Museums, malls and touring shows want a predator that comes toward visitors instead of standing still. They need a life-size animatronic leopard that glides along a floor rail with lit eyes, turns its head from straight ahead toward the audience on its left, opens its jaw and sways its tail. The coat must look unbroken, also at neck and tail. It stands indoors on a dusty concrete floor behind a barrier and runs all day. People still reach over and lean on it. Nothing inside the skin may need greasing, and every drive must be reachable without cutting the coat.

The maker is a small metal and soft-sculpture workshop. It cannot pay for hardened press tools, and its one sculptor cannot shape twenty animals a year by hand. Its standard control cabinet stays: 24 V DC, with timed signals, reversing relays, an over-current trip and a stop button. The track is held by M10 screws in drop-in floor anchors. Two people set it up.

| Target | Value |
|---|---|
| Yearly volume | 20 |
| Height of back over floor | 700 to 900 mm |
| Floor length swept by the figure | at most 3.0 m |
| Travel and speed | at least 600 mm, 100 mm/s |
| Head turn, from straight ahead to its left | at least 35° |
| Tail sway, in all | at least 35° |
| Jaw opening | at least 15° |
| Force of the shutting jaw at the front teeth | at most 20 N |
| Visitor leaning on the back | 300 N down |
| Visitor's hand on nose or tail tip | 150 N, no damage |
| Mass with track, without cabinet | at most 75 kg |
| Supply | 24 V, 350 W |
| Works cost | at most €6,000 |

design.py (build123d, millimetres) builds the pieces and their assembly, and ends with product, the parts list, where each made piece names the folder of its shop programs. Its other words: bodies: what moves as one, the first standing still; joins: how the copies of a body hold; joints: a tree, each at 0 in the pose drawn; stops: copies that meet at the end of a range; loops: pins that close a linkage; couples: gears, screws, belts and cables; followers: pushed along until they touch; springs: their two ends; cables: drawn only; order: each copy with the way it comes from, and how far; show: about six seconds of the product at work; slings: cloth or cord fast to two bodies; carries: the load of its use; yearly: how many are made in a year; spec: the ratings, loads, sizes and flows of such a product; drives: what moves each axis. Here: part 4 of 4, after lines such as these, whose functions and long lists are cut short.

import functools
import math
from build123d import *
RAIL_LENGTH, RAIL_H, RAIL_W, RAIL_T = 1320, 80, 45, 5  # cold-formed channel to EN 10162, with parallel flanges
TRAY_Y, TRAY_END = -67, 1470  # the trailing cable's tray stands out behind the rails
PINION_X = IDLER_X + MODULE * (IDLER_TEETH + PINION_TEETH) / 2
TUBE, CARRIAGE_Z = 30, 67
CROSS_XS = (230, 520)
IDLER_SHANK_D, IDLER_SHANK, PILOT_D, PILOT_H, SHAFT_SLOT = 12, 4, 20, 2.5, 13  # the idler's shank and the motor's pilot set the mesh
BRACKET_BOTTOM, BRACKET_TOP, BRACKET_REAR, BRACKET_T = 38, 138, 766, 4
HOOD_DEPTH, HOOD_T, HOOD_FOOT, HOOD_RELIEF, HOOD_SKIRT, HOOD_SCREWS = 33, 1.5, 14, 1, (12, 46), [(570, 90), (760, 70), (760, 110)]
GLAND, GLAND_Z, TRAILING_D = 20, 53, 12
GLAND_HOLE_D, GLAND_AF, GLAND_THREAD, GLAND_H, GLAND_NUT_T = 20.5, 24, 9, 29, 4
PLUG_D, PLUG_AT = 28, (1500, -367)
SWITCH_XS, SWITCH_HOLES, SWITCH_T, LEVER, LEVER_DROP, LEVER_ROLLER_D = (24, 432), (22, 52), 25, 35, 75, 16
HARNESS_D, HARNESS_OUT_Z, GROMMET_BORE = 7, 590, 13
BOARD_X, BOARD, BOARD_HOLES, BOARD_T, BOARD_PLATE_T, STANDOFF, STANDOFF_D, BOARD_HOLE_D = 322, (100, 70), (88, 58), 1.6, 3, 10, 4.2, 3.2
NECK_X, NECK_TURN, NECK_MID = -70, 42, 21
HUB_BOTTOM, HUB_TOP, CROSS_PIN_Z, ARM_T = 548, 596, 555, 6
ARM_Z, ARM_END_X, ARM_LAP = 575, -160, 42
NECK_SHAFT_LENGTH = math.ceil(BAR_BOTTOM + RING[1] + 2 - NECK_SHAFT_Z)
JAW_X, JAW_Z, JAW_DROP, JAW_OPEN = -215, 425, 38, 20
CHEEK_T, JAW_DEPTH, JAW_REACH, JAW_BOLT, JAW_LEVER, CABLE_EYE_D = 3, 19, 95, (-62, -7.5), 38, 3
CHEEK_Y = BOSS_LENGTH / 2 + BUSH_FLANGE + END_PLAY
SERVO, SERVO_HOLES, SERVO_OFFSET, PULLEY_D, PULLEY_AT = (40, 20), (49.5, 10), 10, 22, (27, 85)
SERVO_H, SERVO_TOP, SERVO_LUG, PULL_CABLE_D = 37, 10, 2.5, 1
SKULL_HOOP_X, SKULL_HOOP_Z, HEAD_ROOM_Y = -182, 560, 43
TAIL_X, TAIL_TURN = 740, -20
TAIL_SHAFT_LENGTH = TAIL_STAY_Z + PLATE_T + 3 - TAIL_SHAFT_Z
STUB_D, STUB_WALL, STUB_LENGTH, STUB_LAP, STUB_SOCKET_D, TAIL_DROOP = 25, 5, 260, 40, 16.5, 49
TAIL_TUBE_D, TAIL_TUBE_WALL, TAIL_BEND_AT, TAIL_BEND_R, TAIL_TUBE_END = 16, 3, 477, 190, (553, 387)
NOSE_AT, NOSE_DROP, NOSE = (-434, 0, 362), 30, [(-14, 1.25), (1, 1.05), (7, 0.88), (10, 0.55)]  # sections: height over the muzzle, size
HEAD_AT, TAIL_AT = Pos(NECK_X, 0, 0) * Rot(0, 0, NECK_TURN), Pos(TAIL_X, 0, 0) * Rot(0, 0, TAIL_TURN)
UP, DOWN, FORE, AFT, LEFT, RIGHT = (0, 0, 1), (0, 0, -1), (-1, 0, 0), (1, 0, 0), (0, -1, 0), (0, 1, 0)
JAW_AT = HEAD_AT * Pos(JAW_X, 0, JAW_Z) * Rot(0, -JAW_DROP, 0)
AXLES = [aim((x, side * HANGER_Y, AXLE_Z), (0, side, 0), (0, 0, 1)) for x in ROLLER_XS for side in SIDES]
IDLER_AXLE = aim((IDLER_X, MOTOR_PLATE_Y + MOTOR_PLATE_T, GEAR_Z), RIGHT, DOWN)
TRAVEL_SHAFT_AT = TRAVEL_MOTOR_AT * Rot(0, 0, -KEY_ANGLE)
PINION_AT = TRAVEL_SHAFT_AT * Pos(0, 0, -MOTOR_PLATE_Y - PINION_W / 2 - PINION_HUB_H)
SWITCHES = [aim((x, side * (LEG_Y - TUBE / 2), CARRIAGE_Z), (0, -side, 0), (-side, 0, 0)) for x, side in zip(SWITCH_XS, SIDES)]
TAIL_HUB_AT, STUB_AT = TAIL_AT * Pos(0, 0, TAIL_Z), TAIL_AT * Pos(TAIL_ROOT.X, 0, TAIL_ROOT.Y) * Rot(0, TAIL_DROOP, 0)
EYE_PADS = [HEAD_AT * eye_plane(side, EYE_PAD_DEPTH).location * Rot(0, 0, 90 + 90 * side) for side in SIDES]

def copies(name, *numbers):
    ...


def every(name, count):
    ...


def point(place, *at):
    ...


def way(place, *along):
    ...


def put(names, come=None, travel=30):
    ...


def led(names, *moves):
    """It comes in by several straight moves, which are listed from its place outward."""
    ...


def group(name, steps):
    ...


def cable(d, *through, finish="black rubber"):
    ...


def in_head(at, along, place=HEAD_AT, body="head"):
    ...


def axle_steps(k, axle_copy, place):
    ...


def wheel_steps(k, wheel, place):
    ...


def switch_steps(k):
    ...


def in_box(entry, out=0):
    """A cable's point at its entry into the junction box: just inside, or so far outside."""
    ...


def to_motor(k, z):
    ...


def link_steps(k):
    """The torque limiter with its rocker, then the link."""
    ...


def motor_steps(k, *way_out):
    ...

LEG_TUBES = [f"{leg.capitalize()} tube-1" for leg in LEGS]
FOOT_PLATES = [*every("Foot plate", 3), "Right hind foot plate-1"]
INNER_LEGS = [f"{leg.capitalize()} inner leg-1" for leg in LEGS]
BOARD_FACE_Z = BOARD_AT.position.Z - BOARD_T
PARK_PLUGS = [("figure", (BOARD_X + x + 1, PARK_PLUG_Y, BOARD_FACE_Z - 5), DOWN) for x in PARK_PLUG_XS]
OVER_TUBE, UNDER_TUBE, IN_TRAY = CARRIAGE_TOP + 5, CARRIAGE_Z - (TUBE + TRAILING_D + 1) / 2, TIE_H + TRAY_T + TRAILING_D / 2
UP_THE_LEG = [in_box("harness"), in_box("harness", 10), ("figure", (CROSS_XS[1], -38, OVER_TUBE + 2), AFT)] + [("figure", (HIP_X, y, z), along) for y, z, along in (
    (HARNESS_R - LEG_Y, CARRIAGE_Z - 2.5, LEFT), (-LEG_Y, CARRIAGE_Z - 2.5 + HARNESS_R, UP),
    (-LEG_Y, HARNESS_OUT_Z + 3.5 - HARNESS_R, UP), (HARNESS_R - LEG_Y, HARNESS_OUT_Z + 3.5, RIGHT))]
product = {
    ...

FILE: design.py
    # Supply: the control box is a cabinet of its own, with a 24 V 350 W supply, fuses, reversing relays and a stop button that cuts both 24 V rails.
    # Trailing cable: 4 x 1.5 + 8 x 0.5 mm2, made for constant flexing. Its plug locks into the control box.
    # 24 V travel rail, 10 A peak: relays in the box > trailing cable > junction box > travel motor. Each limit switch is in series with its direction's relay coil.
    #   A blocked carriage is switched off by the box's current relay (over 5 A for 0.3 s) and run timer (8 s); the motor's thermal cut-out backs them up.
    # 24 V body rail, 7.5 A: box > trailing cable > junction box > leg harness (2 x 1 + 6 x 0.22 mm2) > body board J1, fuse F1; the box's four signals end on J2.
    #   Neck and tail motors, 2 A peak each: MOSFETs Q1 and Q2, terminals J3 and J4. Their park switches: a thin lead each > J8 and J9 > J10 > two cores of the harness > box.
    # 6 V rail, 3 A: converter U1 on the body board. Jaw servo on J5 with its pulse; eye lamps, 0.14 A each, on J6 and J7, switched by Q3; their leads run pin to pin, with plus on pin 1.
    # The cables are tied to the cross tubes, the hoops and the neck's arm. The carriage pushes the trailing cable along its tray and out into a bight on the floor behind the track
    "cables": [
        cable(TRAILING_D, in_box("trailing"), in_box("trailing", 10), *(("figure", (x, TRAY_Y, z), AFT) for x, z in (
                  (CROSS_XS[1] - TUBE, UNDER_TUBE), (PINION_X - 25, UNDER_TUBE), (BRACKET_REAR - GLAND_THREAD, GLAND_Z), (BRACKET_REAR + GLAND_H, GLAND_Z), (BRACKET_REAR + 130, IN_TRAY),
                  (TRAY_END, IN_TRAY), (TRAY_END + 100, TRAILING_D / 2))),
              ("track", (PLUG_AT[0] + 60, PLUG_AT[1], PLUG_D / 2), FORE), ("track", (*PLUG_AT, PLUG_D / 2), FORE)),
        cable(6, in_box("motor"), in_box("motor", 10), ("figure", (CROSS_XS[1], -29, OVER_TUBE), AFT), ("figure", (590, -40, 104), (1, -0.2, 0.4)), ("figure", (640, -54, 120), AFT),
              ("figure", (PINION_X - 39, -55, 113), (1, 0, -0.4))),
        cable(4, in_box("front switch"), in_box("front switch", 10), ("figure", (CROSS_XS[0], -20, OVER_TUBE), FORE), ("figure", (12, -24, 67), FORE), ("figure", point(SWITCHES[0], -37, 0, SWITCH_T), LEFT)),
        cable(4, in_box("rear switch"), in_box("rear switch", 10), ("figure", (445, 20, 72), AFT), ("figure", point(SWITCHES[1], -37, 0, SWITCH_T), RIGHT)),
        cable(HARNESS_D, *UP_THE_LEG, ("figure", (520, -40, 596), FORE), ("figure", (BOARD_X + BOARD[0] / 2 - 4, -10, BOARD_FACE_Z - 5), FORE)),
        cable(5, ("figure", (BOARD_X - BOARD[0] / 2 + 4, -14, BOARD_FACE_Z - 5), FORE), ("figure", (200, 20, 580), (-1, 0.6, -0.6)), ("figure", (135, 30, 550), FORE), to_motor(0, -24)),
        cable(5, ("figure", (BOARD_X + BOARD[0] / 2 - 4, 16, BOARD_FACE_Z - 5), AFT), ("figure", (470, -16, 584), (1, -0.3, -0.2)), ("figure", (540, -20, 577), AFT), to_motor(1, -24)),
        cable(3, PARK_PLUGS[0], ("figure", (280, 26, 590), (-1, 0, -0.3)), ("figure", (200, 24, 572), (-1, 0.1, -0.5)), ("figure", (135, 30, 545), FORE), to_motor(0, -19)),
        cable(3, PARK_PLUGS[1], ("figure", (350, 24, 585), AFT), ("figure", (470, -16, 578), (1, -0.3, -0.1)), ("figure", (540, -20, 572), AFT), to_motor(1, -19)),
        cable(3, *UP_THE_LEG, ("figure", (520, -35, 596), FORE), ("figure", (355, 20, 598), (-1, 0.4, 0)), (*PARK_PLUGS[2][:2], UP)),  # the park signals' cores lie within the harness as far as the hip
        *(cable(3, ("figure", (BOARD_X - BOARD[0] / 2 + 8, y, BOARD_FACE_Z - 3), (-1, 0, -0.3)), ("figure", (130, y, z), FORE), ("figure", (10, 34, z), FORE), ("figure", (NECK_X + 5, 22, z), (-1, -0.3, 0)),
                in_head((-45, offset, 598), FORE), in_head((-150, offset, 594), FORE), in_head((SKULL_HOOP_X, offset, 578), (-1, 0, -1.5)), *ends)
          for y, z, offset, ends in (
              (2, 601, 7, [in_head((-212, 9, 556), FORE), in_head((PULLEY_AT[0] + SERVO_OFFSET, ARM_T / 2 + 6, PULLEY_AT[1] + SERVO[1] / 2), DOWN, JAW_AT)]),
              (12, 605, -8, [in_head((-215, -18, 556), (-1, 0, -0.2)), in_head((-322, -34, 515), (-1, -0.4, -0.6)), in_head((0, -20, 5), (0, 1, 0), EYE_PADS[0]), in_head((0, -9, 3), (0, 1, -0.3), EYE_PADS[0])]),
              (22, 609, 11, [in_head((-215, 24, 556), (-1, 0, -0.2)), in_head((-322, 34, 515), (-1, 0.4, -0.6)), in_head((0, -20, 5), (0, 1, 0), EYE_PADS[1]), in_head((0, -9, 3), (0, 1, -0.3), EYE_PADS[1])]))),
        # The jaw's cable is clamped to the drum and winds onto it, and a crimped loop lies in the cheek's eye; turns and loop are left out
        cable(PULL_CABLE_D, *(in_head((JAW_LEVER, CHEEK_Y + CHEEK_T / 2, z), DOWN, JAW_AT, body) for body, z in (("drum", PULLEY_AT[1]), ("head", PULLEY_AT[1] - 1), ("jaw", 5))), finish="steel"),
    ],
    "order": [
        group("track", [put("Rail-1"), put(["Front angle-1", *every("Tie", 2), "Rear tie-1"], RIGHT), put("Rail-2", RIGHT), put("Cable tray-1", UP), put(every("Dog", 2), UP), put(every("Rack lug", 3), UP)]),
        put("@track"),
        put("Rack-1", UP), put(every("Rack washer", 3), RIGHT, 4), put(every("Rack screw", 3), RIGHT, 18), put("Buffer-1", AFT, 10), put("Buffer screw-1", FORE, 12),
        group("figure", [
            group("carriage", [
                put("Left tube-1"), put([*every("Cross tube", 2), "Box shelf-1"], RIGHT), put("Right tube-1", RIGHT), put("Front tube-1", FORE), put(copies("Hanger", 1, 3), LEFT), put(copies("Hanger", 2, 4), RIGHT),
                put("Motor plate-1", AFT), put("Gland plate-1", LEFT), put("Cheek plate-1", LEFT),
                *(step for k, place in enumerate(AXLES, 1) for step in (*axle_steps(k, f"Roller axle-{k}", place), *wheel_steps(k, f"Roller-{k}", place),
                                                                       put(f"Guide shim-{k}", way(place, *UP), 5), put(f"Guide-{k}", way(place, *UP), 10), put(f"Guide screw-{k}", way(place, *UP), 20))),
                *axle_steps(5, "Idler axle-1", IDLER_AXLE),
                put("Grommet-1", RIGHT, 9), put(every("Tube plug", 2), AFT, 12), put("Junction box-1", UP, 40), put(every("Box screw", 2), UP, 45), put("Gland-1", AFT, 12), put("Gland nut-1", FORE, 8),
                led(["Travel motor-1", "Travel motor shaft-1"], (0, -PILOT_H - 0.2, 0), (0, 0, 90)),
                put(every("Travel motor screw", 3), RIGHT, 18), put("Pinion key-1", way(TRAVEL_SHAFT_AT, *AFT), 6), put("Pinion-1", RIGHT, 28),
                put("Pinion set screw-1", way(PINION_AT, *AFT), 8),
                *switch_steps(1)]),
            put("@carriage"),
            group("skeleton", [
                put("Spine-1"), put("Hoop-2", FORE, 180), put("Hoop-1", FORE, 65), put("Hoop-3", AFT, 165), put("Hoop-4", AFT, 50), put(every("Flank tube", 2), FORE, 370), put("Board plate-1", DOWN, 20),
                put(copies("Stringer", 1, 2, 3), LEFT), put(copies("Stringer", 4, 5, 6), RIGHT), put("Cross bar-1", FORE), put("Cross bar-2", AFT), put("Neck plate-1", DOWN), put("Tail stay-1", AFT),
                put(LEG_TUBES[::2], LEFT), put(["Neck deck-1", "Tail deck-1"], RIGHT, 20), put(LEG_TUBES[1::2], RIGHT), put(FOOT_PLATES, DOWN),
                put(every("Neck post", 2), FORE, 60), put(every("Tail post", 2), AFT, 60), put(every("Tail bush", 2), UP, 10),
                put(every("Standoff", 4), UP, 12), put("Grommet-2", RIGHT, 9), put("Grommet-3", DOWN, 9)]),
            put("@skeleton", UP, 60), put(every("Foot bolt", 6), UP, 48), put(every("Long foot bolt", 2), UP, 53), put(every("Foot sleeve", 8), DOWN, 42), put(every("Foot nut", 8), DOWN, 14),
            put("Body board-1", DOWN, 220), put(every("Board screw", 4), DOWN, 220), put("Box lid-1", UP), put(every("Lid screw", 4), UP, 12),
            *motor_steps(1, (-70, 0, 0), (-140, 200, 0)), *motor_steps(2, (20, 0, 0), (120, -200, 0)),

            group("tail frame", [put("Tail hub-1"), put("Tail stub-1", way(TAIL_AT, *AFT)), put("Tail tube-1", way(STUB_AT, *AFT), STUB_LAP + 5)]),
            put("@tail frame", way(TAIL_AT, *AFT), 120), put("Tail shaft-1", UP, TAIL_SHAFT_LENGTH), put("Cross pin-2", way(TAIL_AT, *RIGHT), 32), *link_steps(2),
            group("skull", [
                put("Skull plate-1"), put("Skull hoop-1", way(HEAD_AT, *AFT), 90), put("Eye bracket-1", way(HEAD_AT, *FORE)), put("Jaw boss-1", way(HEAD_AT, *RIGHT)),
                put("Neck arm-1", way(HEAD_AT, *AFT), ARM_LAP + 5), put("Neck hub-1", way(HEAD_AT, *AFT)), put("Jaw bush-1", way(HEAD_AT, *LEFT), 10), put("Jaw bush-2", way(HEAD_AT, *RIGHT), 10),
                put("Jaw stop-1", way(JAW_AT, *DOWN), 10), put(["Servo-1", "Servo drum-1"], way(HEAD_AT, *RIGHT), 40), put(every("Servo screw", 4), way(HEAD_AT, *RIGHT), 10),
                *(step for k, pad in enumerate(EYE_PADS, 1) for step in (put(f"Eye board-{k}", way(pad, *UP), 10), put(copies("Board screw", 2 * k + 3, 2 * k + 4), way(pad, *UP), 8))),
                group("jaw frame", [put("Jaw cheek-1"), put("Jaw bar-1", way(HEAD_AT, *RIGHT), 10), put("Jaw cheek-2", way(HEAD_AT, *RIGHT), 10), put("Jaw bow-1", way(JAW_AT, *FORE))]),
                put("@jaw frame", way(JAW_AT, *DOWN), 40), put("Jaw pin-1", way(HEAD_AT, *LEFT), 48), put("Jaw clip-1", way(JAW_AT, *AFT), 12),
                put("Spring anchor-1", way(HEAD_AT, *RIGHT), 22), put("Anchor nut-1", way(HEAD_AT, *LEFT), 10), put("Jaw spring-1", way(JAW_AT, *FORE), 25)]),
            put(["Flange bearing-1", "Flange bearing ring-1"], UP), put(copies("Flange screw", 1, 2), DOWN, 22), led("Flange nut-1", (0, 0, 25), (40, -100, 0)), led("Flange nut-2", (0, 0, 25), (0, 100, 0)),
            put(["Flange bearing-2", "Flange bearing ring-2"], UP), put(copies("Flange screw", 3, 4), UP, 22), put(copies("Flange nut", 3, 4), DOWN, 10),
            put("@skull", way(HEAD_AT, *FORE), 120), put("Neck shaft-1", UP, NECK_SHAFT_LENGTH), put("Cross pin-1", way(HEAD_AT, *LEFT), 32), put(every("Ring set screw", 2), FORE, 6), *link_steps(1),
            put("Left side-1", LEFT, 120), put("Right side-1", RIGHT, 120), put("Belly-1", DOWN, 110), put(INNER_LEGS[::2], RIGHT, 30), put(INNER_LEGS[1::2], LEFT, 30),
            put(every("Paw", 4), FORE, 20), group("hatch", [put("Belly hatch-1"), put(every("Magnet", 4), UP, 8)]), put("@hatch", DOWN, 110),
            led("Tail fur-1", *(way(TAIL_AT, x, 0, z) for x, z in ((160, -180), (143, -75), (133, 45), (180, 150)))),
            put("Left tail-1", way(TAIL_AT, 1, -1, 0), 70), put("Right tail-1", way(TAIL_AT, *RIGHT), 50),
            put("Chin-1", way(JAW_AT, *DOWN)), *(led(name, way(JAW_AT, 0, 0, 5), way(JAW_AT, 0, -90, 0)) for name in ("Teeth-1", "Tongue-1")),
            put("Left head-1", way(HEAD_AT, *LEFT), 120), put("Teeth-2", way(JAW_AT, *RIGHT), 70),
            put("Right head-1", way(HEAD_AT, *RIGHT), 120), put("Nape fur-1", UP, 180), put("Throat fur-1", DOWN, 160),
            put("Nose-1", way(HEAD_AT, *FORE)), put("Left ear-1", way(HEAD_AT, 0, -1, 1)), put("Right ear-1", way(HEAD_AT, 0, 1, 1)),
            *(put(f"Eye-{k}", way(pad, *UP), 35) for k, pad in enumerate(EYE_PADS, 1))]),
        put("@figure", AFT, RAIL_LENGTH),
        *wheel_steps(5, "Idler-1", IDLER_AXLE), put("Pinion hood-1", RIGHT, 30), put(every("Hood screw", 3), RIGHT, HOOD_DEPTH + 5), *switch_steps(2),
        group("stop", [put("Stop bracket-1"), put("Buffer-2", FORE, 10), put("Buffer screw-2", AFT, 12)]), put("@stop", UP, 70), put(every("Stop screw", 2), UP, 70),
        put("Plug-1", UP),
    ],
    "show": [
        {"light": True, "seconds": 0.4},
        {"move": {"travel": 300, "neck": -NECK_TURN, "tail": -2 * TAIL_TURN}, "seconds": 2.7},
        {"move": {"travel": 600, "neck": -10, "tail": 8}, "seconds": 2.7},
        {"move": {"neck": 0, "jaw": JAW_OPEN, "tail": 0}, "seconds": 0.8},  # the jaw moves only while the carriage stands, to keep all peaks within the supply
        {"move": {"jaw": 0}, "seconds": 0.8},
    ],
    "carries": [{"on": ["Spine-1"], "newtons": 300}],  # a visitor who leans on its back
    "spec": {
        "grams": 60150,
        "volts": 24,
        # The track lies open: it is anchored to the floor, behind a barrier. Loads: a hand on the nose, which ends on a post; a hand on the tail's tip; and the travel motor as it stalls
        "loads": [{"on": "Skull plate-1", "newtons": 150, "way": way(HEAD_AT, *RIGHT), "at": point(HEAD_AT, *NOSE_AT)},
                  {"on": "Tail tube-1", "newtons": 150, "way": list(DOWN), "at": point(TAIL_AT, TAIL_TUBE_END[0], 0, TAIL_TUBE_END[1])},
                  {"joint": "travel", "newtons": 600}],
    },
}
